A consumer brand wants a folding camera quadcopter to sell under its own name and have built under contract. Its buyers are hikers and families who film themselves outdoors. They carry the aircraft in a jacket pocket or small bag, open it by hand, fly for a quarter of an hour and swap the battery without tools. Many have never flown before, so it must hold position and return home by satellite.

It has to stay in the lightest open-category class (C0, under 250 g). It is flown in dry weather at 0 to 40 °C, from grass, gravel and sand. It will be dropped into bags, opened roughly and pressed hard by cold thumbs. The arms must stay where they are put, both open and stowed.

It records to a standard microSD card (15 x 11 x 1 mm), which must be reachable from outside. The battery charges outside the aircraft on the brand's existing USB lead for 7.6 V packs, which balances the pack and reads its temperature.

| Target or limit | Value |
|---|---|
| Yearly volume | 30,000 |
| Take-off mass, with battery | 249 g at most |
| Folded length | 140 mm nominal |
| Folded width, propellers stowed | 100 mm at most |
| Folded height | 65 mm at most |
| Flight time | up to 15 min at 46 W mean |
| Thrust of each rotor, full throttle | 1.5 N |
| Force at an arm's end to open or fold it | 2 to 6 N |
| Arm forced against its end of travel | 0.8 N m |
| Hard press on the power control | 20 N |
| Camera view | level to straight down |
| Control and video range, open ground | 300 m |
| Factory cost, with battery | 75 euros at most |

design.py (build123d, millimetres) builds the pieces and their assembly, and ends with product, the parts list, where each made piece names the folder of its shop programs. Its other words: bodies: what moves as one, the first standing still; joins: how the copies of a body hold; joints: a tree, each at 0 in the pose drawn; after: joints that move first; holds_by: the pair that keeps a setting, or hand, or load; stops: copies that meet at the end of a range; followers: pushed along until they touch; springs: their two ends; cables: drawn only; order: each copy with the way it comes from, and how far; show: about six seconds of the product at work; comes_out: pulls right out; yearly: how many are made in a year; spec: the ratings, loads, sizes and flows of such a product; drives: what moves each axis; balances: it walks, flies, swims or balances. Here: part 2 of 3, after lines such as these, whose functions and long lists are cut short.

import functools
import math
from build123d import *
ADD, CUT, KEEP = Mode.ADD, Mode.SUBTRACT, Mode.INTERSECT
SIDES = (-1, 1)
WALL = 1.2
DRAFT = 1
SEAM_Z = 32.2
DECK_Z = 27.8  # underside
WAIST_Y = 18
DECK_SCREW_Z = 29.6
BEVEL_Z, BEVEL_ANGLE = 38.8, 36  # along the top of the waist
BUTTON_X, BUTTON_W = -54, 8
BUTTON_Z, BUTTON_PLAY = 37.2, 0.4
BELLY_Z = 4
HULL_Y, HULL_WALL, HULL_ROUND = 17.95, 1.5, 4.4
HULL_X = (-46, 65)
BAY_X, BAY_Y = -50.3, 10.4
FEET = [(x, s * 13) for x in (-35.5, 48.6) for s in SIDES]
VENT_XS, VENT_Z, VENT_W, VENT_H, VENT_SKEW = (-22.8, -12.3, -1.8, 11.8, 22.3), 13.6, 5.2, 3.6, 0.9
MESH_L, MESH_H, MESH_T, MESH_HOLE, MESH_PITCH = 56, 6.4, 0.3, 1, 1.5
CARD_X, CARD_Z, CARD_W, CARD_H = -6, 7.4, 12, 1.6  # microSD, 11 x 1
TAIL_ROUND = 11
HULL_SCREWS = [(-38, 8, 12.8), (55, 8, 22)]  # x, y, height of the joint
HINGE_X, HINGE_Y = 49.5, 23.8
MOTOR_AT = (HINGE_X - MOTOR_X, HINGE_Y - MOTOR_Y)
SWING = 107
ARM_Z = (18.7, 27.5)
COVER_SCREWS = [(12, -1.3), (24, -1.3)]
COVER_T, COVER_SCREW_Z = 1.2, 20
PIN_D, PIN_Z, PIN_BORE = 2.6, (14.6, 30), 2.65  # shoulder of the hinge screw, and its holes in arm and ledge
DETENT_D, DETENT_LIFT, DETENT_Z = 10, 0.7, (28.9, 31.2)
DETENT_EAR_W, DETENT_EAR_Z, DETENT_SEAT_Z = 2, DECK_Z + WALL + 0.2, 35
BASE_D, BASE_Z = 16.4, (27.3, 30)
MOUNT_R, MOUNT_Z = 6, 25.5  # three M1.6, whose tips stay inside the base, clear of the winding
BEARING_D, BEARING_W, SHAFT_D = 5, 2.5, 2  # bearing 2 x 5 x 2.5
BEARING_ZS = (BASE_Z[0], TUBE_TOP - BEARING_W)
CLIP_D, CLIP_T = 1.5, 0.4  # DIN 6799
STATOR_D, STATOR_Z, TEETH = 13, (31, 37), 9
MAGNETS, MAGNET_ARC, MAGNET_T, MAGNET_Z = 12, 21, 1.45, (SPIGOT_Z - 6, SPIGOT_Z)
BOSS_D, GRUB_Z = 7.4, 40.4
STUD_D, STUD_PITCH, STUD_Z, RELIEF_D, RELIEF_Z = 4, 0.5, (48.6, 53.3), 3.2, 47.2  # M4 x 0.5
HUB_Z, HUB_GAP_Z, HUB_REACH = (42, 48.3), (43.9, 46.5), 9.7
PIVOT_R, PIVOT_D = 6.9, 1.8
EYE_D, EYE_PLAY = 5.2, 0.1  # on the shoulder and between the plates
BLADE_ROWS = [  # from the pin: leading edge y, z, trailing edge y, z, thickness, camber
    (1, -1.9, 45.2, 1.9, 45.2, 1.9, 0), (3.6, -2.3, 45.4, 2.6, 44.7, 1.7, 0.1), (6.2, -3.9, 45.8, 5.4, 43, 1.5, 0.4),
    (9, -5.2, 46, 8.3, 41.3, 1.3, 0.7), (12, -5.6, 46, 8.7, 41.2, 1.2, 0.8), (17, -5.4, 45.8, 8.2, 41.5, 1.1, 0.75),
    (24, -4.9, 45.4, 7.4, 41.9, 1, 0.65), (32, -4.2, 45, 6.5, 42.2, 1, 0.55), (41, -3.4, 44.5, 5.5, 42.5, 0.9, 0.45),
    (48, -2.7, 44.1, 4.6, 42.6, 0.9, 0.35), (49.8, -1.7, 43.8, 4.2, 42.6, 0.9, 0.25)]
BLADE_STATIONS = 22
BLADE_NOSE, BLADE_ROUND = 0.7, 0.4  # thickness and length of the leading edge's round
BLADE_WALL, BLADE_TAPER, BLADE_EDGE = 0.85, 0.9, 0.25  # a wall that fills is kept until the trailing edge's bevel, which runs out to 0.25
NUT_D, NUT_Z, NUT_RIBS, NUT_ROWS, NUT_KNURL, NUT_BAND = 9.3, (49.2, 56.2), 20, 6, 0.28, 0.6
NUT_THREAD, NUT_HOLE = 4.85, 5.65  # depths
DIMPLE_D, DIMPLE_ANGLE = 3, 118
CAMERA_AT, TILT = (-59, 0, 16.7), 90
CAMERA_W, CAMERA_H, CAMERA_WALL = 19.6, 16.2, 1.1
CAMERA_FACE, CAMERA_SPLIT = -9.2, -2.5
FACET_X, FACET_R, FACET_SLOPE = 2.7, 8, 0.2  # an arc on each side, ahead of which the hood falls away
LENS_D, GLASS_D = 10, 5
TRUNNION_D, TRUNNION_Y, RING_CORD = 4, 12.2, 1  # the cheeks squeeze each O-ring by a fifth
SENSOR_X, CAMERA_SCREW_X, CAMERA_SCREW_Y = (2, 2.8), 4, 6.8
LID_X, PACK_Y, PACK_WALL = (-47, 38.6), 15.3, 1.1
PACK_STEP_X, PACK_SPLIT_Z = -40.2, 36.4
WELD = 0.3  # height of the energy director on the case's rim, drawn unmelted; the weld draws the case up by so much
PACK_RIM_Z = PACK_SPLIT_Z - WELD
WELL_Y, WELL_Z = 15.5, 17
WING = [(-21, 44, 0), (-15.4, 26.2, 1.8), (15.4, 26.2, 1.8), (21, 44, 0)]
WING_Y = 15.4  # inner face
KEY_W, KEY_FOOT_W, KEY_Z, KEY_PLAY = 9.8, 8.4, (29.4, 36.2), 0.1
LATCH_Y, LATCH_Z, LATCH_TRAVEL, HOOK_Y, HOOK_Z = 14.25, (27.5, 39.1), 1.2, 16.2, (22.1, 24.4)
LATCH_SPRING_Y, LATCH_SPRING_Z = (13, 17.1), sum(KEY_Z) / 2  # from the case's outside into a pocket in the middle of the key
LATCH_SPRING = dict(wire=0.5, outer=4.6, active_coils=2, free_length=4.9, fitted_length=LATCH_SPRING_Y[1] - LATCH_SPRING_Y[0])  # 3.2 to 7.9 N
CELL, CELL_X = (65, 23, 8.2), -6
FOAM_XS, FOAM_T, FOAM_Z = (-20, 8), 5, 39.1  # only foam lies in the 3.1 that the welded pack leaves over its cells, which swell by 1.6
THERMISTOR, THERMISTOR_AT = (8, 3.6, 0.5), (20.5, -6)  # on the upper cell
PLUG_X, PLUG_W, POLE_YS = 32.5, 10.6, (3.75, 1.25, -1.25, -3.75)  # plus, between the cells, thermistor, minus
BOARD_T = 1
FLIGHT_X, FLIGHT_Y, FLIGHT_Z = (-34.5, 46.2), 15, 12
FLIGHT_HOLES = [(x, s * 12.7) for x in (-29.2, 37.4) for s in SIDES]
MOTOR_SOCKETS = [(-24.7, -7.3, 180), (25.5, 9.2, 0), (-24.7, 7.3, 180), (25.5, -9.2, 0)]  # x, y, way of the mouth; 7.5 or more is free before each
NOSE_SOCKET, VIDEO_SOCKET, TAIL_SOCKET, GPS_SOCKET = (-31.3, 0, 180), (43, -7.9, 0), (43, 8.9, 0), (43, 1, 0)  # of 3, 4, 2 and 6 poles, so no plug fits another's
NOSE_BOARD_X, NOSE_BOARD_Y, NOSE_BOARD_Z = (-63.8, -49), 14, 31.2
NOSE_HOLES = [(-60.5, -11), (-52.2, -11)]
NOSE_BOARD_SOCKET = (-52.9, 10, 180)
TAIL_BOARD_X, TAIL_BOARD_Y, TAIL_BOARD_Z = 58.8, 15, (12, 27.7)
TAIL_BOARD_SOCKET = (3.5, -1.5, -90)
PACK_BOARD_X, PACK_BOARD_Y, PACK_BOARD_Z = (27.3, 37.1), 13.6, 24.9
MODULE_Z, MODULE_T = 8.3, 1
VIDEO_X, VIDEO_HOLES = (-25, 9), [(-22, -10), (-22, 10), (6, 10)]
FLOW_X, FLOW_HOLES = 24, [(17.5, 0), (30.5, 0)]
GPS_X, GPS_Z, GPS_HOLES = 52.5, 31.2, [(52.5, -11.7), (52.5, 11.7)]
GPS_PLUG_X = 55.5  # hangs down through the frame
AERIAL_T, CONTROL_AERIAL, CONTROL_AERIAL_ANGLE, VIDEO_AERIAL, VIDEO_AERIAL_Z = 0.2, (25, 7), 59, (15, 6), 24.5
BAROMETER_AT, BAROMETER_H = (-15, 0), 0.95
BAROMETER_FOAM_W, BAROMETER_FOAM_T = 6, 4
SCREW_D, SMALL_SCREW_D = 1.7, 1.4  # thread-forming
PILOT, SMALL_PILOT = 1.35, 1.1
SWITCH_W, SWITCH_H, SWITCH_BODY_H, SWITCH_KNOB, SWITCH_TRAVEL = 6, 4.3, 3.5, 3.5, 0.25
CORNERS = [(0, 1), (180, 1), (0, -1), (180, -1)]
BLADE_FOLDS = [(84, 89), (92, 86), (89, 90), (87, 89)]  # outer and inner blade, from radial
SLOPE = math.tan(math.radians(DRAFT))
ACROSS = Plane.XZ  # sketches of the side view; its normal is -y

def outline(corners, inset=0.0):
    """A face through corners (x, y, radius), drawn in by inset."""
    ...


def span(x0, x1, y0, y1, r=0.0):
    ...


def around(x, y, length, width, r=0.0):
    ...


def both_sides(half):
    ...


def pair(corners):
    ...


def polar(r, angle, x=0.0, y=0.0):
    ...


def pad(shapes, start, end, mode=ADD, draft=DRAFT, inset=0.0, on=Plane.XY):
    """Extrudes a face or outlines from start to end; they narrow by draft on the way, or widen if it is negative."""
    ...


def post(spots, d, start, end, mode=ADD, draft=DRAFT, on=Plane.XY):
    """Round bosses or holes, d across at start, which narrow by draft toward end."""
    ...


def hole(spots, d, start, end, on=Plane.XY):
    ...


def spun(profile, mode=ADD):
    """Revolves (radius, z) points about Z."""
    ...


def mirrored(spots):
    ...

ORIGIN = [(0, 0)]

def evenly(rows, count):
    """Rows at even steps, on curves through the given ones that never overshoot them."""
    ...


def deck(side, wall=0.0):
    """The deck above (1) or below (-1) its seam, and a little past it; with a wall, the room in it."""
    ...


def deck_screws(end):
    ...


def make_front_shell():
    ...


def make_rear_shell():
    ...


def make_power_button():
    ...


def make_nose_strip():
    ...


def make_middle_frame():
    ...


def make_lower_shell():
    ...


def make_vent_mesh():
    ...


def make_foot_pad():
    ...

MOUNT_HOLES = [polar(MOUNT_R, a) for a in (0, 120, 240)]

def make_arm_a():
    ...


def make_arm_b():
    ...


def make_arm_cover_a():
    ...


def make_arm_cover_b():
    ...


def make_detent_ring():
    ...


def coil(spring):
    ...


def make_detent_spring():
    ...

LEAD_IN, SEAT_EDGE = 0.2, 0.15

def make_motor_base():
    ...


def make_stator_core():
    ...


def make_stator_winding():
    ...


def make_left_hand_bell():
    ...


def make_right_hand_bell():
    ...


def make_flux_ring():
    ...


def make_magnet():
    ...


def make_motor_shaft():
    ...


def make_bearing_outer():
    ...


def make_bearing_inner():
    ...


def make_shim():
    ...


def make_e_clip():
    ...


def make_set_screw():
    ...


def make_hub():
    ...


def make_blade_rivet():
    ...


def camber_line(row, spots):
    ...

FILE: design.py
def aerofoil(row):
    spots, fullness = (0, 0.1, 0.3, 0.55, 0.8, 1), (0.5, 1, 0.9, 0.5, 0)
    half = [Vector(0, 0, t / 2) for t in (BLADE_NOSE, *(BLADE_WALL + (row[5] - BLADE_WALL) * f for f in fullness))]
    nose, tail = (length / (row[3] - row[1]) for length in (BLADE_ROUND, BLADE_TAPER))
    middle = camber_line(row, [nose + (1 - nose - tail) * t for t in spots])
    upper, lower = ([p + h * s for p, h in zip(middle, half)] for s in (1, -1))
    faces = [Edge.make_spline(points, parameters=list(spots)) for points in (upper, lower)]
    front, back = camber_line(row, (0, 1))
    land = [back + Vector(0, 0, s * BLADE_EDGE / 2) for s in (1, -1)]
    trailing = Wire.make_polygon([upper[-1], *land, lower[-1]], close=False).edges()
    return Face(Wire([faces[0], *trailing, faces[1], Edge.make_bezier(upper[0], front * 2 - middle[0], lower[0])]))


@functools.cache
def make_blade_a():
    """For a clockwise rotor; it points along +x from its pin."""
    with BuildPart() as blade:
        loft([aerofoil(row) for row in evenly(BLADE_ROWS, BLADE_STATIONS)])
        post(ORIGIN, EYE_D, HUB_GAP_Z[0] + EYE_PLAY / 2, HUB_GAP_Z[1] - EYE_PLAY / 2, draft=0)
        hole(ORIGIN, PIVOT_D + EYE_PLAY, *HUB_Z)
    return blade.part


def make_blade_b():
    with BuildPart() as blade:
        add(mirror(make_blade_a(), about=Plane.XZ, mode=Mode.PRIVATE))
    return blade.part


NUT_SECTION = [polar(NUT_D / 2 - depth, 360 * (k + at) / NUT_RIBS) for k in range(NUT_RIBS) for at, depth in ((0, 0), (0.5, NUT_KNURL))]
NUT_GROOVES = [NUT_Z[0] + NUT_BAND + (NUT_Z[1] - NUT_Z[0] - NUT_BAND) * k / NUT_ROWS for k in range(1, NUT_ROWS)]
NUT_EDGE, NUT_GROOVE_W, BAND_R = 0.35, 0.95, NUT_D / 2 - NUT_KNURL - 0.04
NUT_FOOT = [(BAND_R - LEAD_IN, NUT_Z[0]), (BAND_R, NUT_Z[0] + LEAD_IN), (BAND_R, NUT_Z[0] + NUT_BAND), (NUT_D / 2 + 0.02, NUT_Z[0] + NUT_BAND + NUT_GROOVE_W / 2)]
DIMPLE_DEPTH = DIMPLE_D / 2 / math.tan(math.radians(DIMPLE_ANGLE / 2))


@functools.cache
def thumb_nut():
    (low, high), r = NUT_Z, NUT_D / 2
    flank = [(0, low), *NUT_FOOT]
    for z in NUT_GROOVES:
        flank += [(r + 0.02, z - NUT_GROOVE_W / 2), (r - NUT_KNURL, z), (r + 0.02, z + NUT_GROOVE_W / 2)]
    with BuildPart() as nut:
        pad([(*p, 0) for p in NUT_SECTION], low, high, draft=0)
        spun([*flank, (r + 0.02, high - NUT_EDGE), (r - NUT_EDGE, high), (0, high)], KEEP)
        spun([(0, low), (STUD_D / 2 + 0.2, low), (STUD_D / 2, low + 0.2), (STUD_D / 2, low + NUT_THREAD), ((STUD_D - STUD_PITCH) / 2, low + NUT_THREAD),
              ((STUD_D - STUD_PITCH) / 2, low + NUT_HOLE), (0, low + NUT_HOLE)], CUT)
    return nut.part


def make_right_hand_nut():
    return thumb_nut()


def make_left_hand_nut():
    with BuildPart() as nut:
        add(thumb_nut())
        spun([(0, NUT_Z[1]), (DIMPLE_D / 2, NUT_Z[1]), (0, NUT_Z[1] - DIMPLE_DEPTH)], CUT)  # marks the left hand
    return nut.part


# ---------------------------------------------------------------- camera head

CAMERA_SECTION = around(0, 0, CAMERA_W, CAMERA_H, 3.2)
CAMERA_SCREWS = [(s * CAMERA_SCREW_Y, 0) for s in SIDES]
CAMERA_SLOT = around(0, -4, 7, 1.2)  # for the flat cable


def make_camera_front():
    rim = around(0, 0, CAMERA_W - 2, CAMERA_H - 1.4, 4)
    with BuildPart() as front:
        loft([Plane.YZ.offset(x) * outline(c, inset) for x, c, inset in ((CAMERA_SPLIT, CAMERA_SECTION, 0), (-6.2, CAMERA_SECTION, 0.1), (CAMERA_FACE + 0.4, rim, 0), (CAMERA_FACE, rim, 0.4))], ruled=True)
        side = [(FACET_X - r, CAMERA_W / 2 - 0.07 + (FACET_R - r) * FACET_SLOPE, 0) for r in (0, 2 * FACET_R)]
        revolve(outline(both_sides(side)), Axis((FACET_X, 0, 0), (0, 1, 0)), mode=KEEP)
        pad(CAMERA_SECTION, CAMERA_SPLIT, CAMERA_FACE + 2.3, CUT, 6, CAMERA_WALL, Plane.YZ)
        for k in range(3):  # stepped hood
            pad(around(0, 0, 15.2 - 1.1 * k, 12.4 - 0.6 * k, 2.8), CAMERA_FACE, CAMERA_FACE + 0.4 * (k + 1), CUT, 0, on=Plane.YZ)
        post(CAMERA_SCREWS, 3, SENSOR_X[0], CAMERA_FACE + 2, draft=-0.7, on=Plane.YZ)
        pad([span(s * (CAMERA_SCREW_Y + 0.5), s * (CAMERA_W / 2 - 0.9), -1, 1) for s in SIDES], CAMERA_SPLIT, CAMERA_FACE + 2.2, draft=-DRAFT, on=Plane.YZ)
        hole(CAMERA_SCREWS, SMALL_PILOT, SENSOR_X[0] - 3.7, SENSOR_X[0], Plane.YZ)
        hole(ORIGIN, LENS_D + 0.2, CAMERA_FACE, CAMERA_FACE + 2.4, Plane.YZ)
    return front.part


def camera_drum(inset):
    with BuildPart() as drum:
        pad(CAMERA_SECTION, 0, 10, inset=inset, on=Plane.YZ)
        post(ORIGIN, CAMERA_H - 0.2 - 2 * inset, -12, 12, KEEP, 0, ACROSS)
        pad(CAMERA_SECTION, 0, CAMERA_SPLIT, draft=0, inset=inset, on=Plane.YZ)
    return drum.part


def make_camera_back():
    with BuildPart() as room:
        add(camera_drum(CAMERA_WALL))
        post(CAMERA_SCREWS, 5, SENSOR_X[1], 9, CUT, -DRAFT, Plane.YZ)
    with BuildPart() as back:
        add(camera_drum(0))
        post(ORIGIN, TRUNNION_D, -TRUNNION_Y, TRUNNION_Y, draft=0, on=ACROSS)
        add(room.part, mode=CUT)
        post(CAMERA_SCREWS, 2.9, CAMERA_SCREW_X, 9, CUT, -DRAFT, Plane.YZ)
        hole(CAMERA_SCREWS, 1.6, SENSOR_X[1], CAMERA_SCREW_X, Plane.YZ)
        pad(CAMERA_SLOT, SENSOR_X[1], 9, CUT, 0, on=Plane.YZ)
    return back.part


def make_lens():
    face = CAMERA_FACE + 0.5
    with BuildPart() as lens:
        revolve(outline([(face + 1.2, 0, 0), (face + 1.2, GLASS_D / 2 + 0.02, 0), (face + 0.7, GLASS_D / 2 + 0.02, 0), (face, 3.4, 0), (face, LENS_D / 2, 0.3), (face + 3, LENS_D / 2, 0), (face + 3, 3.5, 0), (-2.5, 3.5, 0), (-2.5, 0, 0)]), Axis.X)
        pad(around(0, 0, 8.8, 8.8, 1), -2.5, SENSOR_X[0], draft=0, on=Plane.YZ)
    return lens.part


def make_lens_glass():
    face = CAMERA_FACE + 0.6
    with BuildPart() as glass:
        with BuildSketch():
            with BuildLine():
                rim = RadiusArc((face, 0), (face + 0.6, GLASS_D / 2), 5.5)
                Polyline(rim @ 1, (face + 1.1, GLASS_D / 2), (face + 1.1, 0), (face, 0))
            make_face()
        revolve(axis=Axis.X)
    return glass.part


def make_sensor_board():
    with BuildPart() as board:
        pad(around(0, 0, 16.6, 11, 1.5), *SENSOR_X, draft=0, on=Plane.YZ)
        hole(CAMERA_SCREWS, 1.6, *SENSOR_X, Plane.YZ)
    return board.part


def make_friction_ring():
    with BuildPart() as ring:
        Torus((TRUNNION_D + RING_CORD) / 2, RING_CORD / 2)
    return ring.part


# ---------------------------------------------------------------- battery

PACK_PLAN = span(*LID_X, -PACK_Y, PACK_Y, 2)
PACK_FLOOR = WELL_Z + WALL
KEY = [(-KEY_FOOT_W / 2, KEY_Z[0], 1.8), (KEY_FOOT_W / 2, KEY_Z[0], 1.8), (KEY_W / 2, KEY_Z[1], 1.6), (-KEY_W / 2, KEY_Z[1], 1.6)]
LATCH_W = KEY_W + 1.6
RECESS_X, RECESS_Y = LATCH_W / 2 + 0.2, LATCH_Y - LATCH_TRAVEL
SOCKET_PLAN = around(PLUG_X, 0, 5, PLUG_W)


def pack(inset):
    """The case's outside, or its room: short below the deck's floor, and recessed behind each latch, which stops there."""
    back, half = RECESS_Y, RECESS_X
    with BuildPart() as body:
        for front, bottom in ((LID_X[0], DECK_Z + WALL + 0.2), (PACK_STEP_X, PACK_FLOOR)):
            pad(both_sides([(front, PACK_Y, 2), (-half, PACK_Y, 0), (-half, back, 0), (half, back, 0), (half, PACK_Y, 0), (LID_X[1], PACK_Y, 2)]), PACK_RIM_Z, bottom + inset, inset=inset)
    return body.part


def make_battery_case():
    inner, half = RECESS_Y - PACK_WALL, RECESS_X + PACK_WALL
    with BuildPart() as director:
        pad(PACK_PLAN, PACK_RIM_Z, PACK_SPLIT_Z, draft=40, inset=PACK_WALL / 2 - WELD)
        pad(PACK_PLAN, PACK_RIM_Z, PACK_SPLIT_Z, CUT, -40, PACK_WALL / 2 + WELD)
        pad(span(-half, half, -20, 20), PACK_RIM_Z, PACK_SPLIT_Z, CUT, 0)
    with BuildPart() as case:
        add(pack(0))
        add(pack(PACK_WALL), mode=CUT)
        add(director.part)
        pad(pair(span(-half, half, inner, RECESS_Y)), PACK_RIM_Z, LATCH_Z[1], draft=0)  # screens between latches and cells
        ramp = [(inner + 0.45, LATCH_Z[1]), (RECESS_Y, LATCH_Z[1] - 0.8), (RECESS_Y, LATCH_Z[1])]
        pad([[(s * y, z, 0) for y, z in ramp] for s in SIDES], -1.8, 1.8, CUT, 0, on=Plane.YZ)  # lead the springs in as the lid comes down
        post(mirrored([(PLUG_X, 10.5)]), 2.6, PACK_BOARD_Z, PACK_FLOOR + 0.5, draft=-DRAFT)  # carry the board
        pad(SOCKET_PLAN, PACK_FLOOR, PACK_FLOOR + PACK_WALL, CUT, 0, -0.1)
    return case.part


def make_battery_lid():
    inner = WING_Y + 0.04
    ends = [(x, s * (PACK_WALL + 0.05), s * (PACK_WALL + 1.05)) for x, s in zip(LID_X, (1, -1))]
    with BuildPart() as ribs:
        pad([span(x, x + reach, -8, 8) for x, _, reach in ends], PACK_SPLIT_Z - 0.6, 42, draft=-DRAFT)  # carry the tongues
        pad([around(x + u, 0, 1.1, 21) for x in FOAM_XS for u in (-4.5, 0, 4.5)], FOAM_Z, 42, draft=-DRAFT)
    with BuildPart() as room:
        add(deck(1, WALL))
        with BuildPart(mode=KEEP):
            pad(PACK_PLAN, PACK_SPLIT_Z - 0.5, 44, inset=PACK_WALL + 0.1)
            pad(span(-RECESS_X, RECESS_X, -inner, inner), PACK_SPLIT_Z - 0.5, 44, draft=0.6)
        add(ribs.part, mode=CUT)
    with BuildPart() as wings:
        pad(WING, -19, 19, draft=0, on=ACROSS)
        flank = [(WAIST_Y - 0.1, 20), (WAIST_Y - 0.1, BEVEL_Z), polar(3.4, 90 + BEVEL_ANGLE, WAIST_Y - 0.1, BEVEL_Z)]
        pad([(s * y, z, 0) for s in SIDES for y, z in flank[::s]], -25, 25, KEEP, 0, on=Plane.YZ)
        pad(span(-25, 25, -inner, inner), PACK_SPLIT_Z, 20, CUT, -0.6)
    with BuildPart() as tips:
        add(wings.part)
        pad(span(-25, 25, -20, 20), PACK_SPLIT_Z, 46, CUT, 0)
    with BuildPart() as lid:
        pad(PACK_PLAN, PACK_SPLIT_Z, 44)
        add(wings.part)
        pad(span(-25, 25, -20, 20), PACK_SPLIT_Z, 20, CUT, 0)
        add(deck(1), mode=KEEP)
        add(room.part, mode=CUT)
        add(tips.part)
        for s in SIDES:
            pad(KEY, s * (WING_Y - 0.5), s * 19, CUT, 0, -KEY_PLAY, ACROSS)
        pad([span(x + clear, x + reach, -8, 8) for x, clear, reach in ends], PACK_SPLIT_Z, PACK_RIM_Z - 1, draft=0)
        pad(around(PLUG_X + 2.7, 0, 3, 1.1), PACK_BOARD_Z + BOARD_T + WELD + 0.2, 40.3, draft=-0.6)
    return lid.part


def make_latch():
    """The right one, as it sits."""
    back = Plane.XZ.rotated((0, 0, 180))
    with BuildPart() as latch:
        pad(span(-LATCH_W / 2, LATCH_W / 2, LATCH_Y, WING_Y), *LATCH_Z, draft=0)
        pad(KEY, WING_Y, WAIST_Y + 0.1, draft=0, on=back)
        chamfer(latch.edges().group_by(Axis.Y)[-1], 0.3)
        post([(0, LATCH_SPRING_Z)], LATCH_SPRING["outer"] + 0.2, LATCH_Y, LATCH_SPRING_Y[1], CUT, on=back)
        pad([(LATCH_Y, 28, 0), (LATCH_Y, HOOK_Z[0], 0), (LATCH_Y + 0.9, HOOK_Z[0], 0), (HOOK_Y, HOOK_Z[1] - 0.4, 0), (HOOK_Y, HOOK_Z[1], 0), (LATCH_Y + 0.95, HOOK_Z[1], 0), (LATCH_Y + 0.95, 28, 0)],
            -3, 3, draft=0, on=Plane.YZ)  # hook with its lead-in
    return latch.part


def make_latch_spring():
    return coil(LATCH_SPRING)


def make_cell():
    with BuildPart() as cell:
        Box(*CELL, align=(Align.CENTER, Align.CENTER, Align.MIN))
        fillet(cell.edges().filter_by(Axis.X), 1.5)
    return cell.part


FOAM_PLAN = around(0, 0, 14, 18, 1)


def make_cell_pad():
    with BuildPart() as foam:
        pad(FOAM_PLAN, 0, FOAM_T, draft=0)
    return foam.part


def make_thermistor():
    with BuildPart() as sensor:
        pad(around(0, 0, *THERMISTOR[:2], 1), 0, THERMISTOR[2], draft=0)
    return sensor.part


def make_battery_socket():
    with BuildPart() as socket:
        pad(SOCKET_PLAN, PACK_FLOOR + 0.1, PACK_BOARD_Z, draft=0)
        pad([around(PLUG_X, y, 3.2, 0.8) for y in POLE_YS], PACK_FLOOR, PACK_BOARD_Z - 1.5, CUT, 0)
    return socket.part


def make_battery_plug():
    with BuildPart() as plug:
        pad(SOCKET_PLAN, FLIGHT_Z + BOARD_T, PACK_FLOOR - 0.2, draft=0)
        pad([around(PLUG_X, y, 3, 0.8) for y in POLE_YS], PACK_FLOOR - 0.2, PACK_BOARD_Z - 2, draft=0)
        chamfer(plug.edges().group_by(Axis.Z)[-1], 0.25)
    return plug.part


# ---------------------------------------------------------------- boards and modules

FLIGHT_PLAN = span(*FLIGHT_X, -FLIGHT_Y, FLIGHT_Y, 2)
NOSE_BOARD_PLAN = [*span(*NOSE_BOARD_X, -NOSE_BOARD_Y, NOSE_BOARD_Y, 1)[:3], (-56, NOSE_BOARD_Y, 1), (-56, 9.5, 1), (NOSE_BOARD_X[0], 9.5, 1)]
TAIL_BOARD_PLAN = around(0, 0, 2 * TAIL_BOARD_Y, TAIL_BOARD_Z[1] - TAIL_BOARD_Z[0], 0.5)
PACK_BOARD_PLAN = span(*PACK_BOARD_X, -PACK_BOARD_Y, PACK_BOARD_Y, 1.5)
FLIGHT_HOLE_D, SMALL_HOLE_D = 1.9, 1.6


def bare_board(plan, holes=(), d=SMALL_HOLE_D):
    with BuildPart() as board:
        pad(plan, 0, BOARD_T, draft=0)
        if holes:
            hole(holes, d, 0, BOARD_T)
    return board.part


def make_flight_board():
    return bare_board(FLIGHT_PLAN, FLIGHT_HOLES, FLIGHT_HOLE_D)


def make_nose_board():
    return bare_board(NOSE_BOARD_PLAN, NOSE_HOLES)


def make_tail_board():
    return bare_board(TAIL_BOARD_PLAN)


def make_battery_board():
    return bare_board(PACK_BOARD_PLAN)


BAROMETER_FOAM_PLAN = around(0, 0, BAROMETER_FOAM_W, BAROMETER_FOAM_W, 1)


def make_barometer_foam():
    with BuildPart() as foam:
        pad(BAROMETER_FOAM_PLAN, 0, BAROMETER_FOAM_T, draft=0)
    return foam.part


def connector(deep, wide, high):
    """A side-entry socket with its keyed plug in it; the mouth looks along +x."""
    with BuildPart() as socket:
        pad(around(0, 0, deep, wide), 0, high, draft=0)
        pad(around(deep / 2, 0, 2, wide - 1.2), 0.5, high - 0.5, draft=0)
        pad(around(deep / 2, 0, 2, 1.2), high - 0.5, high, draft=0)
    return socket.part


def make_motor_socket():
    return connector(5, 7.6, 3.4)


def make_two_way_socket():
    return connector(4.2, 4, 2.9)


def make_three_way_socket():
    return connector(4.2, 5, 2.9)


def make_four_way_socket():
    return connector(4.2, 6, 2.9)


def make_six_way_socket():
    return connector(4.2, 8, 2.9)


def make_switch_body():
    with BuildPart() as body:
        pad(around(0, 0, SWITCH_W, SWITCH_W), 0, SWITCH_BODY_H, draft=0)
        pad([around(0, s * 2.25, 9, 0.7) for s in SIDES], 0, 0.3, draft=0)
        hole(ORIGIN, SWITCH_KNOB + 0.2, SWITCH_BODY_H - 0.8 - SWITCH_TRAVEL, SWITCH_BODY_H)
    return body.part


def make_switch_plunger():
    with BuildPart() as plunger:
        post(ORIGIN, SWITCH_KNOB, SWITCH_BODY_H - 0.8, SWITCH_H, draft=0)
    return plunger.part


def make_video_module():
    top = MODULE_Z + MODULE_T
    with BuildPart() as module:
        pad(span(*VIDEO_X, -14.5, 14, 1.5), MODULE_Z, top, draft=0)
        pad(span(CARD_X - 7, CARD_X + 7, -14.3, 0), MODULE_Z, CARD_Z - 0.9, draft=0)  # microSD socket
        pad(around(CARD_X, CARD_Z, 11.3, 1.1), 2, 15, CUT, 0, on=ACROSS)
        pad(span(-18, 2, 0.5, 12, 0.5), MODULE_Z, MODULE_Z - 1.5, draft=0)  # shield over radio and processor, which faces the belly's vents
        pad([span(-24.5, -21, -5, 5), span(0, 3, -13.5, -10.5), span(5.5, 9, -10.9, -4.9), span(5.5, 9, -4.4, -1)], top, top + 1.2, draft=0)  # sockets
        hole(VIDEO_HOLES, SMALL_HOLE_D, MODULE_Z, top)
    return module.part


def make_flow_module():
    with BuildPart() as module:
        pad(around(FLOW_X, 0, 18, 13, 1.5), MODULE_Z, MODULE_Z + MODULE_T, draft=0)
        pad(around(FLOW_X, 0, 7.4, 7.4, 0.5), MODULE_Z, MODULE_Z - 2, draft=0)
        post([(FLOW_X, 0)], 6, MODULE_Z - 2, BELLY_Z + 0.3, draft=0)
        post([(FLOW_X, 0)], 3.6, BELLY_Z + 0.3, BELLY_Z + 0.9, CUT, 45)
        pad(around(FLOW_X - 4, -4, 3, 4.5), MODULE_Z + MODULE_T, MODULE_Z + 1.8, draft=0)
        hole(FLOW_HOLES, SMALL_HOLE_D, MODULE_Z, MODULE_Z + MODULE_T)
    return module.part


def make_gps_module():
    with BuildPart() as module:
        pad(around(GPS_X, 0, 21, 28, 2), GPS_Z, GPS_Z + MODULE_T, draft=0)
        pad(around(GPS_X - 4.5, 0, 10, 16), GPS_Z, GPS_Z - 1.8, draft=0)  # receiver's shield
        pad(around(GPS_PLUG_X, 0, 2.9, 8), GPS_Z, GPS_Z - 4.2, draft=0)  # top-entry SH socket
        pad(around(GPS_PLUG_X, 0, 1.9, 6.8), GPS_Z - 4.2, GPS_Z - 5.2, draft=0)  # its plug
        hole(GPS_HOLES, SMALL_HOLE_D, GPS_Z, GPS_Z + MODULE_T)
    return module.part


def make_gps_patch():
    with BuildPart() as patch:
        pad(around(GPS_X, 0, 18, 18, 2), GPS_Z + MODULE_T, GPS_Z + MODULE_T + 4, draft=0)
        post([(GPS_X + 1.5, 0)], 2, GPS_Z + MODULE_T + 4, GPS_Z + MODULE_T + 4.4, draft=30)
    return patch.part


def make_control_antenna():
    """Curved to the inside of the tail's round, about its axis."""
    (long, wide), r = CONTROL_AERIAL, TAIL_ROUND - HULL_WALL
    with BuildPart() as antenna:
        revolve(ACROSS * outline(span(r - AERIAL_T, r, -long / 2, long / 2)), Axis.Z, math.degrees(wide / r))
    return antenna.part


def make_video_antenna():
    with BuildPart() as antenna:
        pad(around(0, 0, *VIDEO_AERIAL, 0.5), 0, AERIAL_T, draft=0)
    return antenna.part


# ---------------------------------------------------------------- screws

def pan_screw(d, head, high, shank):
    with BuildPart() as screw:
        spun([(0, high), (0.33 * head, high), (head / 2, 0.55 * high), (head / 2, 0), *shank, (0, shank[-1][1])])
        pad([around(0, 0, 0.55 * head, 0.25 * d), around(0, 0, 0.25 * d, 0.55 * head)], high, 0.35 * high, CUT, 0)
    return screw.part


def tapping_screw(d, length):
    return pan_screw(d, 1.9 * d, 0.83 * d, [(d / 2, 0), (d / 2, 0.8 * d - length), (0.15, -length)])


def make_shell_screw():
    return tapping_screw(SCREW_D, 5)


def make_deck_screw():
    return tapping_screw(SCREW_D, 6)


def make_small_screw():
    return tapping_screw(SMALL_SCREW_D, 4)


def make_camera_screw():
    return tapping_screw(SMALL_SCREW_D, 5)


def make_motor_screw():
    return pan_screw(1.6, 3.2, 1.3, [(0.8, 0), (0.8, -3.8), (0.6, -4)])


SHOULDER = PIN_Z[1] - PIN_Z[0]


def make_hinge_screw():
    return pan_screw(2, 5, 1.3, [(PIN_D / 2, 0), (PIN_D / 2, -SHOULDER), (1, -SHOULDER), (1, -SHOULDER - 4.2), (0.5, -SHOULDER - 5)])


# ---------------------------------------------------------------- places

UNDER = Rot(180, 0, 0)
ARMS = [Rot(0, 0, turn) * Pos(-HINGE_X, -hand * HINGE_Y) for turn, hand in CORNERS]
HANDS = [hand for _, hand in CORNERS]
MOTORS = [arm * Pos(MOTOR_AT[0], hand * MOTOR_AT[1]) for arm, hand in zip(ARMS, HANDS)]
BLADES = [motor * Pos(0, -out * hand * PIVOT_R) * Rot(0, 0, -out * hand * (90 + fold))
          for motor, hand, folds in zip(MOTORS, HANDS, BLADE_FOLDS) for out, fold in zip((1, -1), folds)]
CAMERA = Pos(*CAMERA_AT)
RING_Y = (CAMERA_W / 2 + BAY_Y + (DECK_Z + 1 - CAMERA_AT[2]) * SLOPE) / 2
ON_FLIGHT, ON_NOSE = Pos(0, 0, FLIGHT_Z + BOARD_T), Pos(0, 0, NOSE_BOARD_Z + BOARD_T)
TAIL_BOARD = Plane.YZ.offset(TAIL_BOARD_X).location * Pos(0, sum(TAIL_BOARD_Z) / 2)
CELL_Z = PACK_FLOOR + PACK_WALL
MESH_Y = HULL_Y - HULL_WALL - (DECK_Z - VENT_Z) * SLOPE - MESH_T / 2
MESHES = [Pos(0, s * MESH_Y, VENT_Z) * Rot(90 - s * DRAFT, 0, 0) * Pos(0, 0, -MESH_T / 2) for s in SIDES]
LATCHES = [Rot(0, 0, 0), Rot(0, 0, 180)]
CELL_TOP = CELL_Z + 2 * CELL[2]
TAIL_WALL = lambda z: HULL_X[1] - HULL_WALL - (DECK_Z + 6 - z) * SLOPE  # x of its inner face
ROUND_AXIS = Pos(TAIL_WALL(BELLY_Z + TAIL_ROUND) - TAIL_ROUND + HULL_WALL, 0, BELLY_Z + TAIL_ROUND) * Rot(90, 0, 0)
CONTROL_ANTENNA = ROUND_AXIS * Rot(0, 0, -CONTROL_AERIAL_ANGLE)
VIDEO_ANTENNA = Pos(TAIL_WALL(VIDEO_AERIAL_Z), 0, VIDEO_AERIAL_Z) * Rot(0, DRAFT - 90, 0) * Rot(0, 0, 90)


def seated(x, y, way):
    return Pos(x, y) * Rot(0, 0, way)


if __name__ == "__main__":
    front_shell, rear_shell, middle_frame, lower_shell = make_front_shell(), make_rear_shell(), make_middle_frame(), make_lower_shell()
    nose_strip, power_button, foot_pad, vent_mesh = make_nose_strip(), make_power_button(), make_foot_pad(), make_vent_mesh()
    arm_a, arm_b, arm_cover_a, arm_cover_b = make_arm_a(), make_arm_b(), make_arm_cover_a(), make_arm_cover_b()

    detent_ring, detent_spring, hinge_screw = make_detent_ring(), make_detent_spring(), make_hinge_screw()
    motor_base, stator_core, stator_winding, flux_ring, magnet = make_motor_base(), make_stator_core(), make_stator_winding(), make_flux_ring(), make_magnet()
    left_hand_bell, right_hand_bell, motor_shaft, shim, e_clip, set_screw = make_left_hand_bell(), make_right_hand_bell(), make_motor_shaft(), make_shim(), make_e_clip(), make_set_screw()
    bearing_outer, bearing_inner = make_bearing_outer(), make_bearing_inner()
    hub, blade_a, blade_b, blade_rivet, left_hand_nut, right_hand_nut = make_hub(), make_blade_a(), make_blade_b(), make_blade_rivet(), make_left_hand_nut(), make_right_hand_nut()
    camera_front, camera_back, lens, lens_glass, sensor_board, friction_ring = make_camera_front(), make_camera_back(), make_lens(), make_lens_glass(), make_sensor_board(), make_friction_ring()
    battery_case, battery_lid, latch, latch_spring, cell, cell_pad = make_battery_case(), make_battery_lid(), make_latch(), make_latch_spring(), make_cell(), make_cell_pad()
    thermistor, battery_board, battery_socket, battery_plug = make_thermistor(), make_battery_board(), make_battery_socket(), make_battery_plug()
    flight_board, barometer_foam, nose_board, tail_board = make_flight_board(), make_barometer_foam(), make_nose_board(), make_tail_board()
    two_way_socket, three_way_socket, four_way_socket, six_way_socket = make_two_way_socket(), make_three_way_socket(), make_four_way_socket(), make_six_way_socket()
    motor_socket, switch_body, switch_plunger = make_motor_socket(), make_switch_body(), make_switch_plunger()
    control_antenna, video_antenna = make_control_antenna(), make_video_antenna()
    video_module, flow_module, gps_module, gps_patch = make_video_module(), make_flow_module(), make_gps_module(), make_gps_patch()
    shell_screw, deck_screw, small_screw, camera_screw, motor_screw = make_shell_screw(), make_deck_screw(), make_small_screw(), make_camera_screw(), make_motor_screw()
    assembly = Compound(children=[
        Location() * lower_shell,  # Lower shell-1
        Location() * middle_frame,  # Middle frame-1
        Location() * front_shell,  # Front shell-1
        Location() * rear_shell,  # Rear shell-1
        Location() * nose_strip,  # Nose strip-1
        Location() * power_button,  # Power button-1
        *[Pos(x, y) * foot_pad for x, y in FEET],  # Foot pad
        *[place * vent_mesh for place in MESHES],  # Vent mesh
        *[place * arm_a for place in ARMS[:2]],  # Arm A
        *[place * arm_b for place in ARMS[2:]],  # Arm B
        *[place * arm_cover_a for place in ARMS[:2]],  # Arm cover A
        *[place * arm_cover_b for place in ARMS[2:]],  # Arm cover B
        *[place * Pos(x, hand * y, COVER_SCREW_Z) * UNDER * small_screw for place, hand in zip(ARMS, HANDS) for x, y in COVER_SCREWS],  # Cover screw
        *[place * detent_ring for place in ARMS],  # Detent ring
        *[place * Pos(0, 0, DETENT_Z[0]) * detent_spring for place in ARMS],  # Detent spring
        *[place * Pos(0, 0, PIN_Z[0]) * UNDER * hinge_screw for place in ARMS],  # Hinge screw
        *[place * motor_base for place in MOTORS],  # Motor base
        *[place * Pos(x, y, MOUNT_Z) * UNDER * motor_screw for place in MOTORS for x, y in MOUNT_HOLES],  # Motor screw
        *[place * stator_core for place in MOTORS],  # Stator core
        *[place * stator_winding for place in MOTORS],  # Stator winding
        *[place * Pos(0, 0, z) * bearing_outer for place in MOTORS for z in BEARING_ZS],  # Bearing outer ring
        *[place * Pos(0, 0, z) * bearing_inner for place in MOTORS for z in BEARING_ZS],  # Bearing inner ring
        *[place * motor_shaft for place in MOTORS],  # Motor shaft
        *[place * shim for place in MOTORS],  # Shim
        *[place * Pos(0, 0, BASE_Z[0] - CLIP_T) * e_clip for place in MOTORS],  # E-clip
        *[place * left_hand_bell for place in MOTORS[:2]],  # Left-hand bell
        *[place * right_hand_bell for place in MOTORS[2:]],  # Right-hand bell
        *[place * Pos(SHAFT_D / 2 + 2.5, 0, GRUB_Z) * Rot(0, 90, 0) * set_screw for place in MOTORS],  # Set screw
        *[place * flux_ring for place in MOTORS],  # Flux ring
        *[place * Rot(0, 0, 360 * k / MAGNETS) * magnet for place in MOTORS for k in range(MAGNETS)],  # Magnet
        *[place * hub for place in MOTORS],  # Hub
        *[place * blade_a for place in BLADES[:4]],  # Blade A
        *[place * blade_b for place in BLADES[4:]],  # Blade B
        *[place * blade_rivet for place in BLADES],  # Blade rivet
        *[place * left_hand_nut for place in MOTORS[:2]],  # Left-hand nut
        *[place * right_hand_nut for place in MOTORS[2:]],  # Right-hand nut
        CAMERA * camera_front,  # Camera front-1
        CAMERA * camera_back,  # Camera back-1
        CAMERA * lens,  # Lens-1
        CAMERA * lens_glass,  # Lens glass-1
        CAMERA * sensor_board,  # Sensor board-1
        *[CAMERA * Pos(CAMERA_SCREW_X, y, z) * Rot(0, 90, 0) * camera_screw for y, z in CAMERA_SCREWS],  # Camera screw
        *[CAMERA * Pos(0, s * RING_Y) * Rot(90, 0, 0) * friction_ring for s in SIDES],  # Friction ring
        Location() * battery_case,  # Battery case-1
        Location() * battery_lid,  # Battery lid-1
        *[place * latch for place in LATCHES],  # Latch
        *[place * Pos(0, LATCH_SPRING_Y[0], LATCH_SPRING_Z) * Rot(-90, 0, 0) * latch_spring for place in LATCHES],  # Latch spring
        *[Pos(CELL_X, 0, CELL_Z + k * CELL[2]) * cell for k in range(2)],  # Cell
        *[Pos(x, 0, CELL_TOP) * cell_pad for x in FOAM_XS],  # Cell pad
        Pos(*THERMISTOR_AT, CELL_TOP) * thermistor,  # Thermistor-1
        Pos(0, 0, PACK_BOARD_Z) * battery_board,  # Battery board-1
        Location() * battery_socket,  # Battery socket-1
        Location() * battery_plug,  # Battery plug-1
        Pos(0, 0, FLIGHT_Z) * flight_board,  # Flight board-1
        Pos(*BAROMETER_AT, WELL_Z - BAROMETER_FOAM_T) * barometer_foam,  # Barometer foam-1
        *[ON_FLIGHT * seated(*spot) * motor_socket for spot in MOTOR_SOCKETS],  # Motor socket
        ON_FLIGHT * seated(*TAIL_SOCKET) * two_way_socket,  # Two-way socket-1
        ON_FLIGHT * seated(*NOSE_SOCKET) * three_way_socket,  # Three-way socket-1
        ON_FLIGHT * seated(*VIDEO_SOCKET) * four_way_socket,  # Four-way socket-1
        ON_FLIGHT * seated(*GPS_SOCKET) * six_way_socket,  # Six-way socket-1
        Pos(0, 0, NOSE_BOARD_Z) * nose_board,  # Nose board-1
        ON_NOSE * seated(*NOSE_BOARD_SOCKET) * three_way_socket,  # Three-way socket-2
        ON_NOSE * seated(BUTTON_X, 0, 90) * switch_body,  # Power switch-1
        ON_NOSE * seated(BUTTON_X, 0, 90) * switch_plunger,  # Power switch plunger-1
        TAIL_BOARD * tail_board,  # Tail board-1
        TAIL_BOARD * Pos(0, 0, BOARD_T) * seated(*TAIL_BOARD_SOCKET) * two_way_socket,  # Two-way socket-2
        Location() * video_module,  # Video module-1
        Location() * flow_module,  # Flow module-1
        Location() * gps_module,  # GPS module-1
        Location() * gps_patch,  # GPS patch-1
        CONTROL_ANTENNA * control_antenna,  # Control antenna-1
        VIDEO_ANTENNA * video_antenna,  # Video antenna-1
        *[Pos(x, y, MODULE_Z + MODULE_T) * small_screw for x, y in VIDEO_HOLES + FLOW_HOLES],  # Module screw
        *[Pos(x, y, GPS_Z + MODULE_T) * small_screw for x, y in GPS_HOLES],  # Module screw
        *[ON_NOSE * Pos(x, y) * small_screw for x, y in NOSE_HOLES],  # Module screw
        *[ON_FLIGHT * Pos(x, y) * shell_screw for x, y in FLIGHT_HOLES],  # Board screw
        *[Pos(x, s * y, z - WALL) * UNDER * shell_screw for x, y, z in HULL_SCREWS for s in SIDES],  # Shell screw
        *[Pos(x, y, DECK_SCREW_Z) * UNDER * deck_screw for x, y in deck_screws(-1) + deck_screws(1)],  # Deck screw
    ])

# ---------------------------------------------------------------- product

NAMES = ("front left", "rear right", "front right", "rear left")
ARM_COPIES = ("Arm A-1", "Arm A-2", "Arm B-1", "Arm B-2")
COVER_COPIES = ("Arm cover A-1", "Arm cover A-2", "Arm cover B-1", "Arm cover B-2")
BELL_COPIES = ("Left-hand bell-1", "Left-hand bell-2", "Right-hand bell-1", "Right-hand bell-2")
NUT_COPIES = ("Left-hand nut-1", "Left-hand nut-2", "Right-hand nut-1", "Right-hand nut-2")
BLADE_COPIES = [f"Blade {hand}-{n}" for hand in "AB" for n in range(1, 5)]
BLADE_NAMES = [f"{name} {which} blade" for name in NAMES for which in ("outer", "inner")]
BLADE_STOP = 100  # from radial; just beyond, a blade meets its folded fellow or the hub
THRUST = 1.5  # newtons from each rotor at full throttle; it hovers on 0.6
UP, DOWN, FORE, AFT = [0, 0, 1], [0, 0, -1], [-1, 0, 0], [1, 0, 0]
GREY, BLACK, SILVER = "#3a3d45 plastic", "#1c1c1d plastic", "aluminium"
MOTOR = "wound stator 1306, 9 slots, 2750 rpm/V, 5 A"
BEARING = "ball bearing MR52ZZ 2 x 5 x 2.5"
SWITCH = "tactile switch 6 x 6 x 4.3, surface mount, 1.6 N"
CAMERA_UNIT = "camera module 1/2.7 inch CMOS, M7 lens 3.6 mm f/2.5, 3.3 V 0.4 W"
GPS_UNIT = "GPS and compass module with 18 x 18 patch, 3.3 V 0.2 W"


def copies(piece, first, last=None):
    return [f"{piece}-{n}" for n in range(first, (last or first) + 1)]


def nth(piece, k, each=1):
    return copies(piece, k * each + 1, (k + 1) * each)


def point(place, *at):
    return [round(v, 3) for v in (place * Pos(*at)).position]


def heading(place, *way):
    return [round(v, 3) for v in ((place * Pos(*way)).position - place.position).normalized()]


def made(folder, material, finish, **more):
    return {"folder": folder, "material": material, "finish": finish, **more}


def bought(name, material, finish, grams, **more):
    return {"bought": name, "material": material, "finish": finish, "grams": grams, **more}


def put(names, way=None, travel=None, **more):
    return {"put": [names] if isinstance(names, str) else names, **({"from": way, "travel": travel} if way else {}), **more}


def stud_thread(male, z):
    return [{"male": male, "d": STUD_D, "pitch": STUD_PITCH, "from": [0, 0, z[0]], "to": [0, 0, z[1]]}]


def arm_steps(k):
    motor, ahead = MOTORS[k], heading(MOTORS[k], 1, 0, 0)
    low, high = ([f"Bearing {ring} ring-{2 * k + n}" for ring in ("outer", "inner")] for n in (1, 2))
    return [
        {"group": f"bell {k + 1}", "steps": [put(BELL_COPIES[k]), put(nth("Motor shaft", k), DOWN, 8), put(nth("Set screw", k), ahead, 10),
                                            put(nth("Flux ring", k), DOWN, 14), *(put(magnet, DOWN, 12) for magnet in nth("Magnet", k, MAGNETS)), put(nth("Shim", k), DOWN, 14)]},
        {"group": f"motor {k + 1}", "steps": [put(nth("Motor base", k)), put(low, DOWN, 5), put(high, UP, 5), put(nth("Stator core", k) + nth("Stator winding", k), UP, 10),
                                             put(f"@bell {k + 1}", UP, 15), put(nth("E-clip", k), heading(motor, -1, 0, 0), 12)]},
        {"group": f"arm {k + 1}", "steps": [put(ARM_COPIES[k]), put(f"@motor {k + 1}", UP, 6), put(nth("Motor screw", k, 3), DOWN, 14),
                                           put(COVER_COPIES[k], DOWN, 6), put(nth("Cover screw", k, 2), DOWN, 8)]},
        {"group": f"propeller {k + 1}", "steps": [put(nth("Hub", k)), *(put(BLADE_COPIES[2 * k + n], heading(BLADES[2 * k + n], 1, 0, 0), 10) for n in range(2)),
                                                 put(nth("Blade rivet", k, 2), DOWN, 8)]}]


def motor_leads(k):
    """Three phases: down from the winding, along the arm, out of the barrel's window and under the well to their socket."""
    arm, hand, body = ARMS[k], HANDS[k], f"{NAMES[k]} arm"
    x, y, way = MOTOR_SOCKETS[k]
    leads = []
    for n, colour in zip((-1, 0, 1), ("red", "yellow", "black")):
        z = 23 + n
        inside = [((MOTOR_AT[0] - 5.4, MOTOR_AT[1] - n, STATOR_Z[0] - 0.7), (0, 0, -1)), ((MOTOR_AT[0] - 5.6, MOTOR_AT[1] - n, 26.6), (-0.1, 0.1, -1)),
                  ((30.5, 0, z), (-0.7, 0.7, 0)), ((24, 2, z), (-1, 0, 0)), ((9, 2, z), (-1, 0, 0)), ((0, 3.5, z), (-1, 0.1, 0)), ((-4.4, 4.7, z), (-0.75, 0.66, 0))]
        outside = [((1.5, 10.4, 19.6 + n), (1, 0, -0.6)), ((9, 12 + n, 16.4), (1, 0, -0.1)), ((13, 12 + n, 15.8), (1, 0.1, -0.1))]
        through = [[who, point(arm, p[0], hand * p[1], p[2]), heading(arm, d[0], hand * d[1], d[2])] for who, run in ((body, inside), ("frame", outside)) for p, d in run]
        socket = ON_FLIGHT * seated(x, y, way)
        leads.append({"d": 0.9, "finish": f"{colour} silicone", "through": [*through, ["frame", point(socket, 3.5, -hand * 1.6 * n, 2), heading(socket, -1, 0, 0)]]})
    return leads


def lead(d, finish, *run, body="frame"):
    return {"d": d, "finish": finish, "through": [[body, list(p), list(way)] if len(p) == 3 else [p[0], list(p[1:]), list(way)] for p, way in run]}


def loom(colours, d, spread, *run):
    """Cores side by side, spread apart; the first lies on pin 1 at both ends. A stop of the run is (point, way), or (socket's place, 1 leaving or -1 arriving)."""
    laid = []
    for k, colour in enumerate(colours):
        n, stops = k - (len(colours) - 1) / 2, []
        for where, way in run:
            if isinstance(where, Location):
                stops.append((point(where, 3.1, n, 1.45), heading(where, way, 0, 0)))
            else:
                stops.append(((*where[:-3], *(round(v + n * step, 2) for v, step in zip(where[-3:], spread))), way))
        laid.append(lead(d, colour, *stops))
    return laid


def cores(*colours):
    return [f"{colour} pvc" for colour in colours]


ANTENNAS = ["Control antenna-1", "Video antenna-1"]
FLIGHT_SOCKETS = ["Battery plug-1", *copies("Motor socket", 1, 4), *(f"{word}-way socket-1" for word in ("Two", "Three", "Four", "Six"))]
ARMS_OPEN = {f"{name} arm": SWING for name in NAMES}
BLADES_OPEN = {name: fold for name, fold in zip(BLADE_NAMES, (f for folds in BLADE_FOLDS for f in folds))}
BLADES_ASIDE = {f"{name} rotor": 180 for name in NAMES}

product = {
    "name": "Folding GPS camera quadcopter, 249 g",
    "yearly": 30000,
    "pieces": {
        "Lower shell": made("lower_shell", "PC-ABS", GREY), "Middle frame": made("middle_frame", "PC-ABS", GREY),
        "Front shell": made("front_shell", "PC-ABS", "#2c2d31 plastic"), "Rear shell": made("rear_shell", "PC-ABS", "#2c2d31 plastic"),
        "Nose strip": made("nose_strip", "PC", "white plastic"), "Power button": made("power_button", "PC-ABS", "#2c2d31 plastic"),
        "Foot pad": made("foot_pad", "rubber EPDM", "black rubber"), "Vent mesh": made("vent_mesh", "aluminium 5052-H32", "black anodised"),
        "Arm A": made("arm_a", "PC-ABS", GREY), "Arm B": made("arm_b", "PC-ABS", GREY),
        "Arm cover A": made("arm_cover_a", "PC-ABS", GREY), "Arm cover B": made("arm_cover_b", "PC-ABS", GREY),
        "Detent ring": made("detent_ring", "acetal (POM)", "white plastic"), "Detent spring": made("detent_spring", "stainless steel 304", "stainless steel"),
        "Motor base": made("motor_base", "aluminium 6061-T6", "black anodised",
                           threads=[{"male": False, "d": 1.6, "pitch": 0.35, "from": [x, y, BASE_Z[0]], "to": [x, y, BASE_Z[1]]} for x, y in MOUNT_HOLES]),
        **{f"{hand}-hand bell": made(f"{hand.lower()}_hand_bell", "aluminium 6061-T6", SILVER, threads=stud_thread(True, STUD_Z)) for hand in ("Left", "Right")},
        **{f"{hand}-hand nut": made(f"{hand.lower()}_hand_nut", "aluminium 6063-T6", SILVER, threads=stud_thread(False, (NUT_Z[0], NUT_Z[0] + NUT_THREAD))) for hand in ("Left", "Right")},
        "Flux ring": made("flux_ring", "mild steel S235", "zinc steel"), "Motor shaft": made("motor_shaft", "stainless steel 420", "stainless steel"),
        "Hub": made("hub", "PA6-GF30", BLACK), "Blade A": made("blade_a", "PA6-GF30", "#28282a plastic"), "Blade B": made("blade_b", "PA6-GF30", "#28282a plastic"),
        "Blade rivet": made("blade_rivet", "cold-heading steel C10C", "zinc steel", set=True),
        "Camera front": made("camera_front", "PC-ABS", GREY), "Camera back": made("camera_back", "PC-ABS", GREY),
        "Battery case": made("battery_case", "PC-ABS V0", GREY), "Battery lid": made("battery_lid", "PC-ABS V0", "#2c2d31 plastic"),
        "Latch": made("latch", "acetal (POM)", GREY), "Latch spring": made("latch_spring", "stainless steel 304", "stainless steel"),
        "Cell pad": made("cell_pad", "foam", "black foam"), "Barometer foam": made("barometer_foam", "foam", "black foam"),
        "Flight board": made("flight_board", "FR4", "black"), "Nose board": made("nose_board", "FR4", "green"),
        "Tail board": made("tail_board", "FR4", "green"), "Battery board": made("battery_board", "FR4", "green"),
        "Stator core": bought(MOTOR, "electrical steel", "dark green paint", 2.5), "Stator winding": bought(MOTOR, "copper", "copper", 1.3),
        "Magnet": bought("arc magnet N48SH 6 x 1.45, 21 degrees", "neodymium", "nickel", 0.18),
        "Bearing outer ring": bought(BEARING, "bearing steel", "steel", 0.14), "Bearing inner ring": bought(BEARING, "bearing steel", "steel", 0.06),
        # The set and motor screws have a locking patch on the thread, and each rotor is balanced with a dab of putty; neither is drawn
        "Shim": bought("shim washer 2 x 3 x 0.4", "brass", "brass", 0.01), "E-clip": {"bought": "DIN6799 1.5"}, "Set screw": {"bought": "ISO4026 M1.6x2.5", "finish": "blackened steel"},
        "Lens": bought(CAMERA_UNIT, "glass and plastic", "black plastic", 1.5), "Lens glass": bought(CAMERA_UNIT, "glass", "#12302c paint", 0.05),
        "Sensor board": bought(CAMERA_UNIT, "circuit board", "black", 0.6),
        "Friction ring": {"bought": "ORING 4x1"},
        "Cell": bought("lithium polymer pouch cell 822365, 3.8 V, 1500 mAh, 15 C", "foil pouch, lithium polymer", "silver foil", 29),
        "Thermistor": bought("film thermistor NTC 10k on leads", "polyimide", "amber plastic", 0.05),
        "Battery socket": bought("blade battery socket, 2 power poles 20 A and 2 signal poles, 2.5 mm pitch", "nylon and brass", "black plastic", 0.8),
        "Battery plug": bought("blade battery plug, 2 power poles 20 A and 2 signal poles, 2.5 mm pitch", "nylon and brass", "black plastic", 0.9),
        "Motor socket": bought("keyed wire-to-board connector, 3 poles, 2 mm pitch, 6 A", "nylon and brass", "white plastic", 0.3),
        **{f"{word}-way socket": bought(f"keyed wire-to-board connector SH, {poles} poles, 1 mm pitch, 1 A", "nylon and brass", "white plastic", grams)
           for word, poles, grams in (("Two", 2, 0.08), ("Three", 3, 0.1), ("Four", 4, 0.12), ("Six", 6, 0.16))},
        "Power switch": bought(SWITCH, "pa6", "black plastic", 0.25), "Power switch plunger": bought(SWITCH, "pom", "grey plastic", 0.025),
        "Video module": bought("5 GHz Wi-Fi video module with microSD socket, 3.3 V 1.5 W", "circuit board", "dark blue plastic", 5.5),
        "Flow module": bought("optical-flow camera module, 3.3 V 0.1 W", "circuit board", "black plastic", 1),
        "GPS module": bought(GPS_UNIT, "circuit board", "blue plastic", 2.6), "GPS patch": bought(GPS_UNIT, "ceramic", "beige", 5.6),
        "Control antenna": bought("self-adhesive flexible meander dipole antenna 25 x 7, 2.4 GHz, on 0.81 coax", "polyimide and copper", "black plastic", 0.2),
        "Video antenna": bought("self-adhesive flexible dipole antenna 15 x 6, 5 GHz, on 0.81 coax", "polyimide and copper", "black plastic", 0.12),
        "Hinge screw": bought("shoulder screw for plastics, shoulder 2.6 x 15.4, thread 2 x 5", "steel", "blackened steel", 0.9,
                              threads=[{"male": True, "d": 2, "pitch": -0.9, "from": [0, 0, -SHOULDER], "to": [0, 0, -SHOULDER - 5]}]),
        "Motor screw": {"bought": "ISO7045 M1.6x4"}, "Cover screw": {"bought": "TAPPING 1.4x4"}, "Module screw": {"bought": "TAPPING 1.4x4"}, "Camera screw": {"bought": "TAPPING 1.4x5"},
        "Board screw": {"bought": "TAPPING 1.7x5"}, "Shell screw": {"bought": "TAPPING 1.7x5"}, "Deck screw": {"bought": "TAPPING 1.7x6"}},
    "bodies": {
        "frame": ["Lower shell-1"],
        **{f"{name} arm": [ARM_COPIES[k], COVER_COPIES[k], *nth("Cover screw", k, 2), *nth("Motor base", k), *nth("Motor screw", k, 3), *nth("Stator core", k),
                           *nth("Stator winding", k), *nth("Bearing outer ring", k, 2)] for k, name in enumerate(NAMES)},
        **{f"{name} rotor": [BELL_COPIES[k], NUT_COPIES[k], *nth("Bearing inner ring", k, 2), *nth("Magnet", k, MAGNETS), *nth("Blade rivet", k, 2),
                             *(nth(piece, k)[0] for piece in ("Motor shaft", "Shim", "E-clip", "Set screw", "Flux ring", "Hub"))] for k, name in enumerate(NAMES)},
        **{name: [blade] for name, blade in zip(BLADE_NAMES, BLADE_COPIES)},
        **{f"{name} detent": nth("Detent ring", k) for k, name in enumerate(NAMES)},
        "camera": ["Camera front-1", "Camera back-1", "Lens-1", "Lens glass-1", "Sensor board-1", *copies("Camera screw", 1, 2), *copies("Friction ring", 1, 2)],
        "battery": ["Battery case-1", "Battery lid-1", "Battery board-1", "Battery socket-1", *copies("Cell", 1, 2), *copies("Cell pad", 1, 2), "Thermistor-1", *copies("Latch spring", 1, 2)],
        "right latch": ["Latch-1"], "left latch": ["Latch-2"],
        "button": ["Power button-1", "Power switch plunger-1"]},
    "joins": [
        *([part, "Lower shell-1", "glue"] for part in copies("Foot pad", 1, 4) + ANTENNAS + copies("Vent mesh", 1, 2)),
        *(join for k in range(4) for join in (
            *([ring, f"Motor base-{k + 1}", "press"] for ring in nth("Bearing outer ring", k, 2)), [f"Stator core-{k + 1}", f"Motor base-{k + 1}", "glue"],
            [f"Motor shaft-{k + 1}", BELL_COPIES[k], "press"], [f"Flux ring-{k + 1}", BELL_COPIES[k], "glue"],
            *([magnet, f"Flux ring-{k + 1}", "glue"] for magnet in nth("Magnet", k, MAGNETS)),
            *([rivet, f"Hub-{k + 1}", "stake"] for rivet in nth("Blade rivet", k, 2)))),
        ["Battery lid-1", "Battery case-1", "weld"], ["Cell-1", "Battery case-1", "glue"], ["Cell-2", "Cell-1", "glue"],
        *([part, "Cell-2", "glue"] for part in [*copies("Cell pad", 1, 2), "Thermistor-1"]), ["Lens-1", "Sensor board-1", "glue"], ["Lens glass-1", "Lens-1", "glue"], ["GPS patch-1", "GPS module-1", "solder"],
        ["Battery socket-1", "Battery board-1", "solder"], ["Battery board-1", "Battery case-1", "glue"],
        ["Barometer foam-1", "Middle frame-1", "glue"],
        *([part, "Flight board-1", "solder"] for part in FLIGHT_SOCKETS),
        ["Three-way socket-2", "Nose board-1", "solder"], ["Power switch-1", "Nose board-1", "solder"], ["Two-way socket-2", "Tail board-1", "solder"]],
    "joints": [
        *({"name": f"{name} arm", "type": "hinge", "on": "frame", "moves": f"{name} arm", "at": point(ARMS[k], 0, 0, ARM_Z[0]), "axis": [0, 0, -HANDS[k]], "range": [0, SWING],
           "holds_by": [f"Detent ring-{k + 1}", ARM_COPIES[k]]} for k, name in enumerate(NAMES)),
        *({"name": f"{name} rotor", "type": "hinge", "on": f"{name} arm", "moves": f"{name} rotor", "at": point(MOTORS[k], 0, 0, STATOR_Z[0]), "axis": [0, 0, -HANDS[k]],
           "after": {**ARMS_OPEN, **BLADES_OPEN}} for k, name in enumerate(NAMES)),
        *({"name": name, "type": "hinge", "on": f"{NAMES[n // 2]} rotor", "moves": name, "at": point(BLADES[n], 0, 0, HUB_GAP_Z[0]), "axis": [0, 0, HANDS[n // 2] * (1 - 2 * (n % 2))],
           "range": [fold - BLADE_STOP, fold + BLADE_STOP], "after": ARMS_OPEN, "holds_by": "load"} for n, (name, fold) in enumerate(BLADES_OPEN.items())),
        *({"name": f"{name} detent", "type": "slide", "on": "frame", "moves": f"{name} detent", "at": point(ARMS[k], 0, 0, DETENT_Z[0]), "axis": UP,
           "range": [0, PIN_Z[1] - DETENT_Z[0]]} for k, name in enumerate(NAMES)),
        # The camera is aimed by hand before take-off, and has no drive
        {"name": "camera tilt", "type": "hinge", "on": "frame", "moves": "camera", "at": list(CAMERA_AT), "axis": [0, -1, 0], "range": [0, TILT], "holds_by": ["Friction ring-1", "Lower shell-1"]},
        {"name": "battery", "type": "slide", "on": "frame", "moves": "battery", "at": [0, 0, SEAM_Z], "axis": UP, "range": [0, 30], "comes_out": True,
         "after": {**ARMS_OPEN, **BLADES_ASIDE, "right latch": LATCH_TRAVEL, "left latch": LATCH_TRAVEL}, "holds_by": ["Latch-1", "Middle frame-1"]},
        *({"name": name, "type": "slide", "on": "battery", "moves": name, "at": point(place, 0, WING_Y, sum(KEY_Z) / 2), "axis": heading(place, 0, -1, 0), "range": [0, LATCH_TRAVEL]}
          for name, place in zip(("right latch", "left latch"), LATCHES)),
        {"name": "power button", "type": "slide", "on": "frame", "moves": "button", "at": [BUTTON_X, 0, BUTTON_Z], "axis": DOWN, "range": [0, SWITCH_TRAVEL],
         "holds_by": ["Power switch plunger-1", "Power switch-1"]}],
    "stops": [
        *({"joint": f"{name} arm", "at": at, "between": [ARM_COPIES[k], "Lower shell-1"]} for k, name in enumerate(NAMES) for at in (0, SWING)),
        {"joint": "camera tilt", "at": 0, "between": ["Camera front-1", "Middle frame-1"]}, {"joint": "camera tilt", "at": TILT, "between": ["Camera front-1", "Lower shell-1"]}],
    "followers": [{"joint": f"{name} detent", "between": [f"Detent ring-{k + 1}", ARM_COPIES[k]], "toward": -1} for k, name in enumerate(NAMES)],
    "springs": [
        *({"copy": f"Detent spring-{k + 1}", "from": ["frame", point(ARMS[k], 0, 0, DETENT_SEAT_Z)], "to": [f"{name} detent", point(ARMS[k], 0, 0, DETENT_Z[0])]} for k, name in enumerate(NAMES)),
        *({"copy": f"Latch spring-{n + 1}", "from": ["battery", point(place, 0, LATCH_SPRING_Y[0], LATCH_SPRING_Z)], "to": [name, point(place, 0, LATCH_SPRING_Y[1], LATCH_SPRING_Z)]}
          for n, (name, place) in enumerate(zip(("right latch", "left latch"), LATCHES)))],
    # 2750 rpm/V is 3.5 mN m an ampere, less 0.3 A idle: 2.5 A steady, 4.1 A peak.
    # With its propeller a rotor hovers at 9,400 rpm on 5 mN m, and reaches 15,000 rpm on 13 mN m and 7.1 V.
    "drives": [{"joint": f"{name} rotor", "by": [f"Stator core-{k + 1}", f"Flux ring-{k + 1}"], "rated": 0.0075, "peak": 0.013, "speed": 90000} for k, name in enumerate(NAMES)],
    "balances": True,
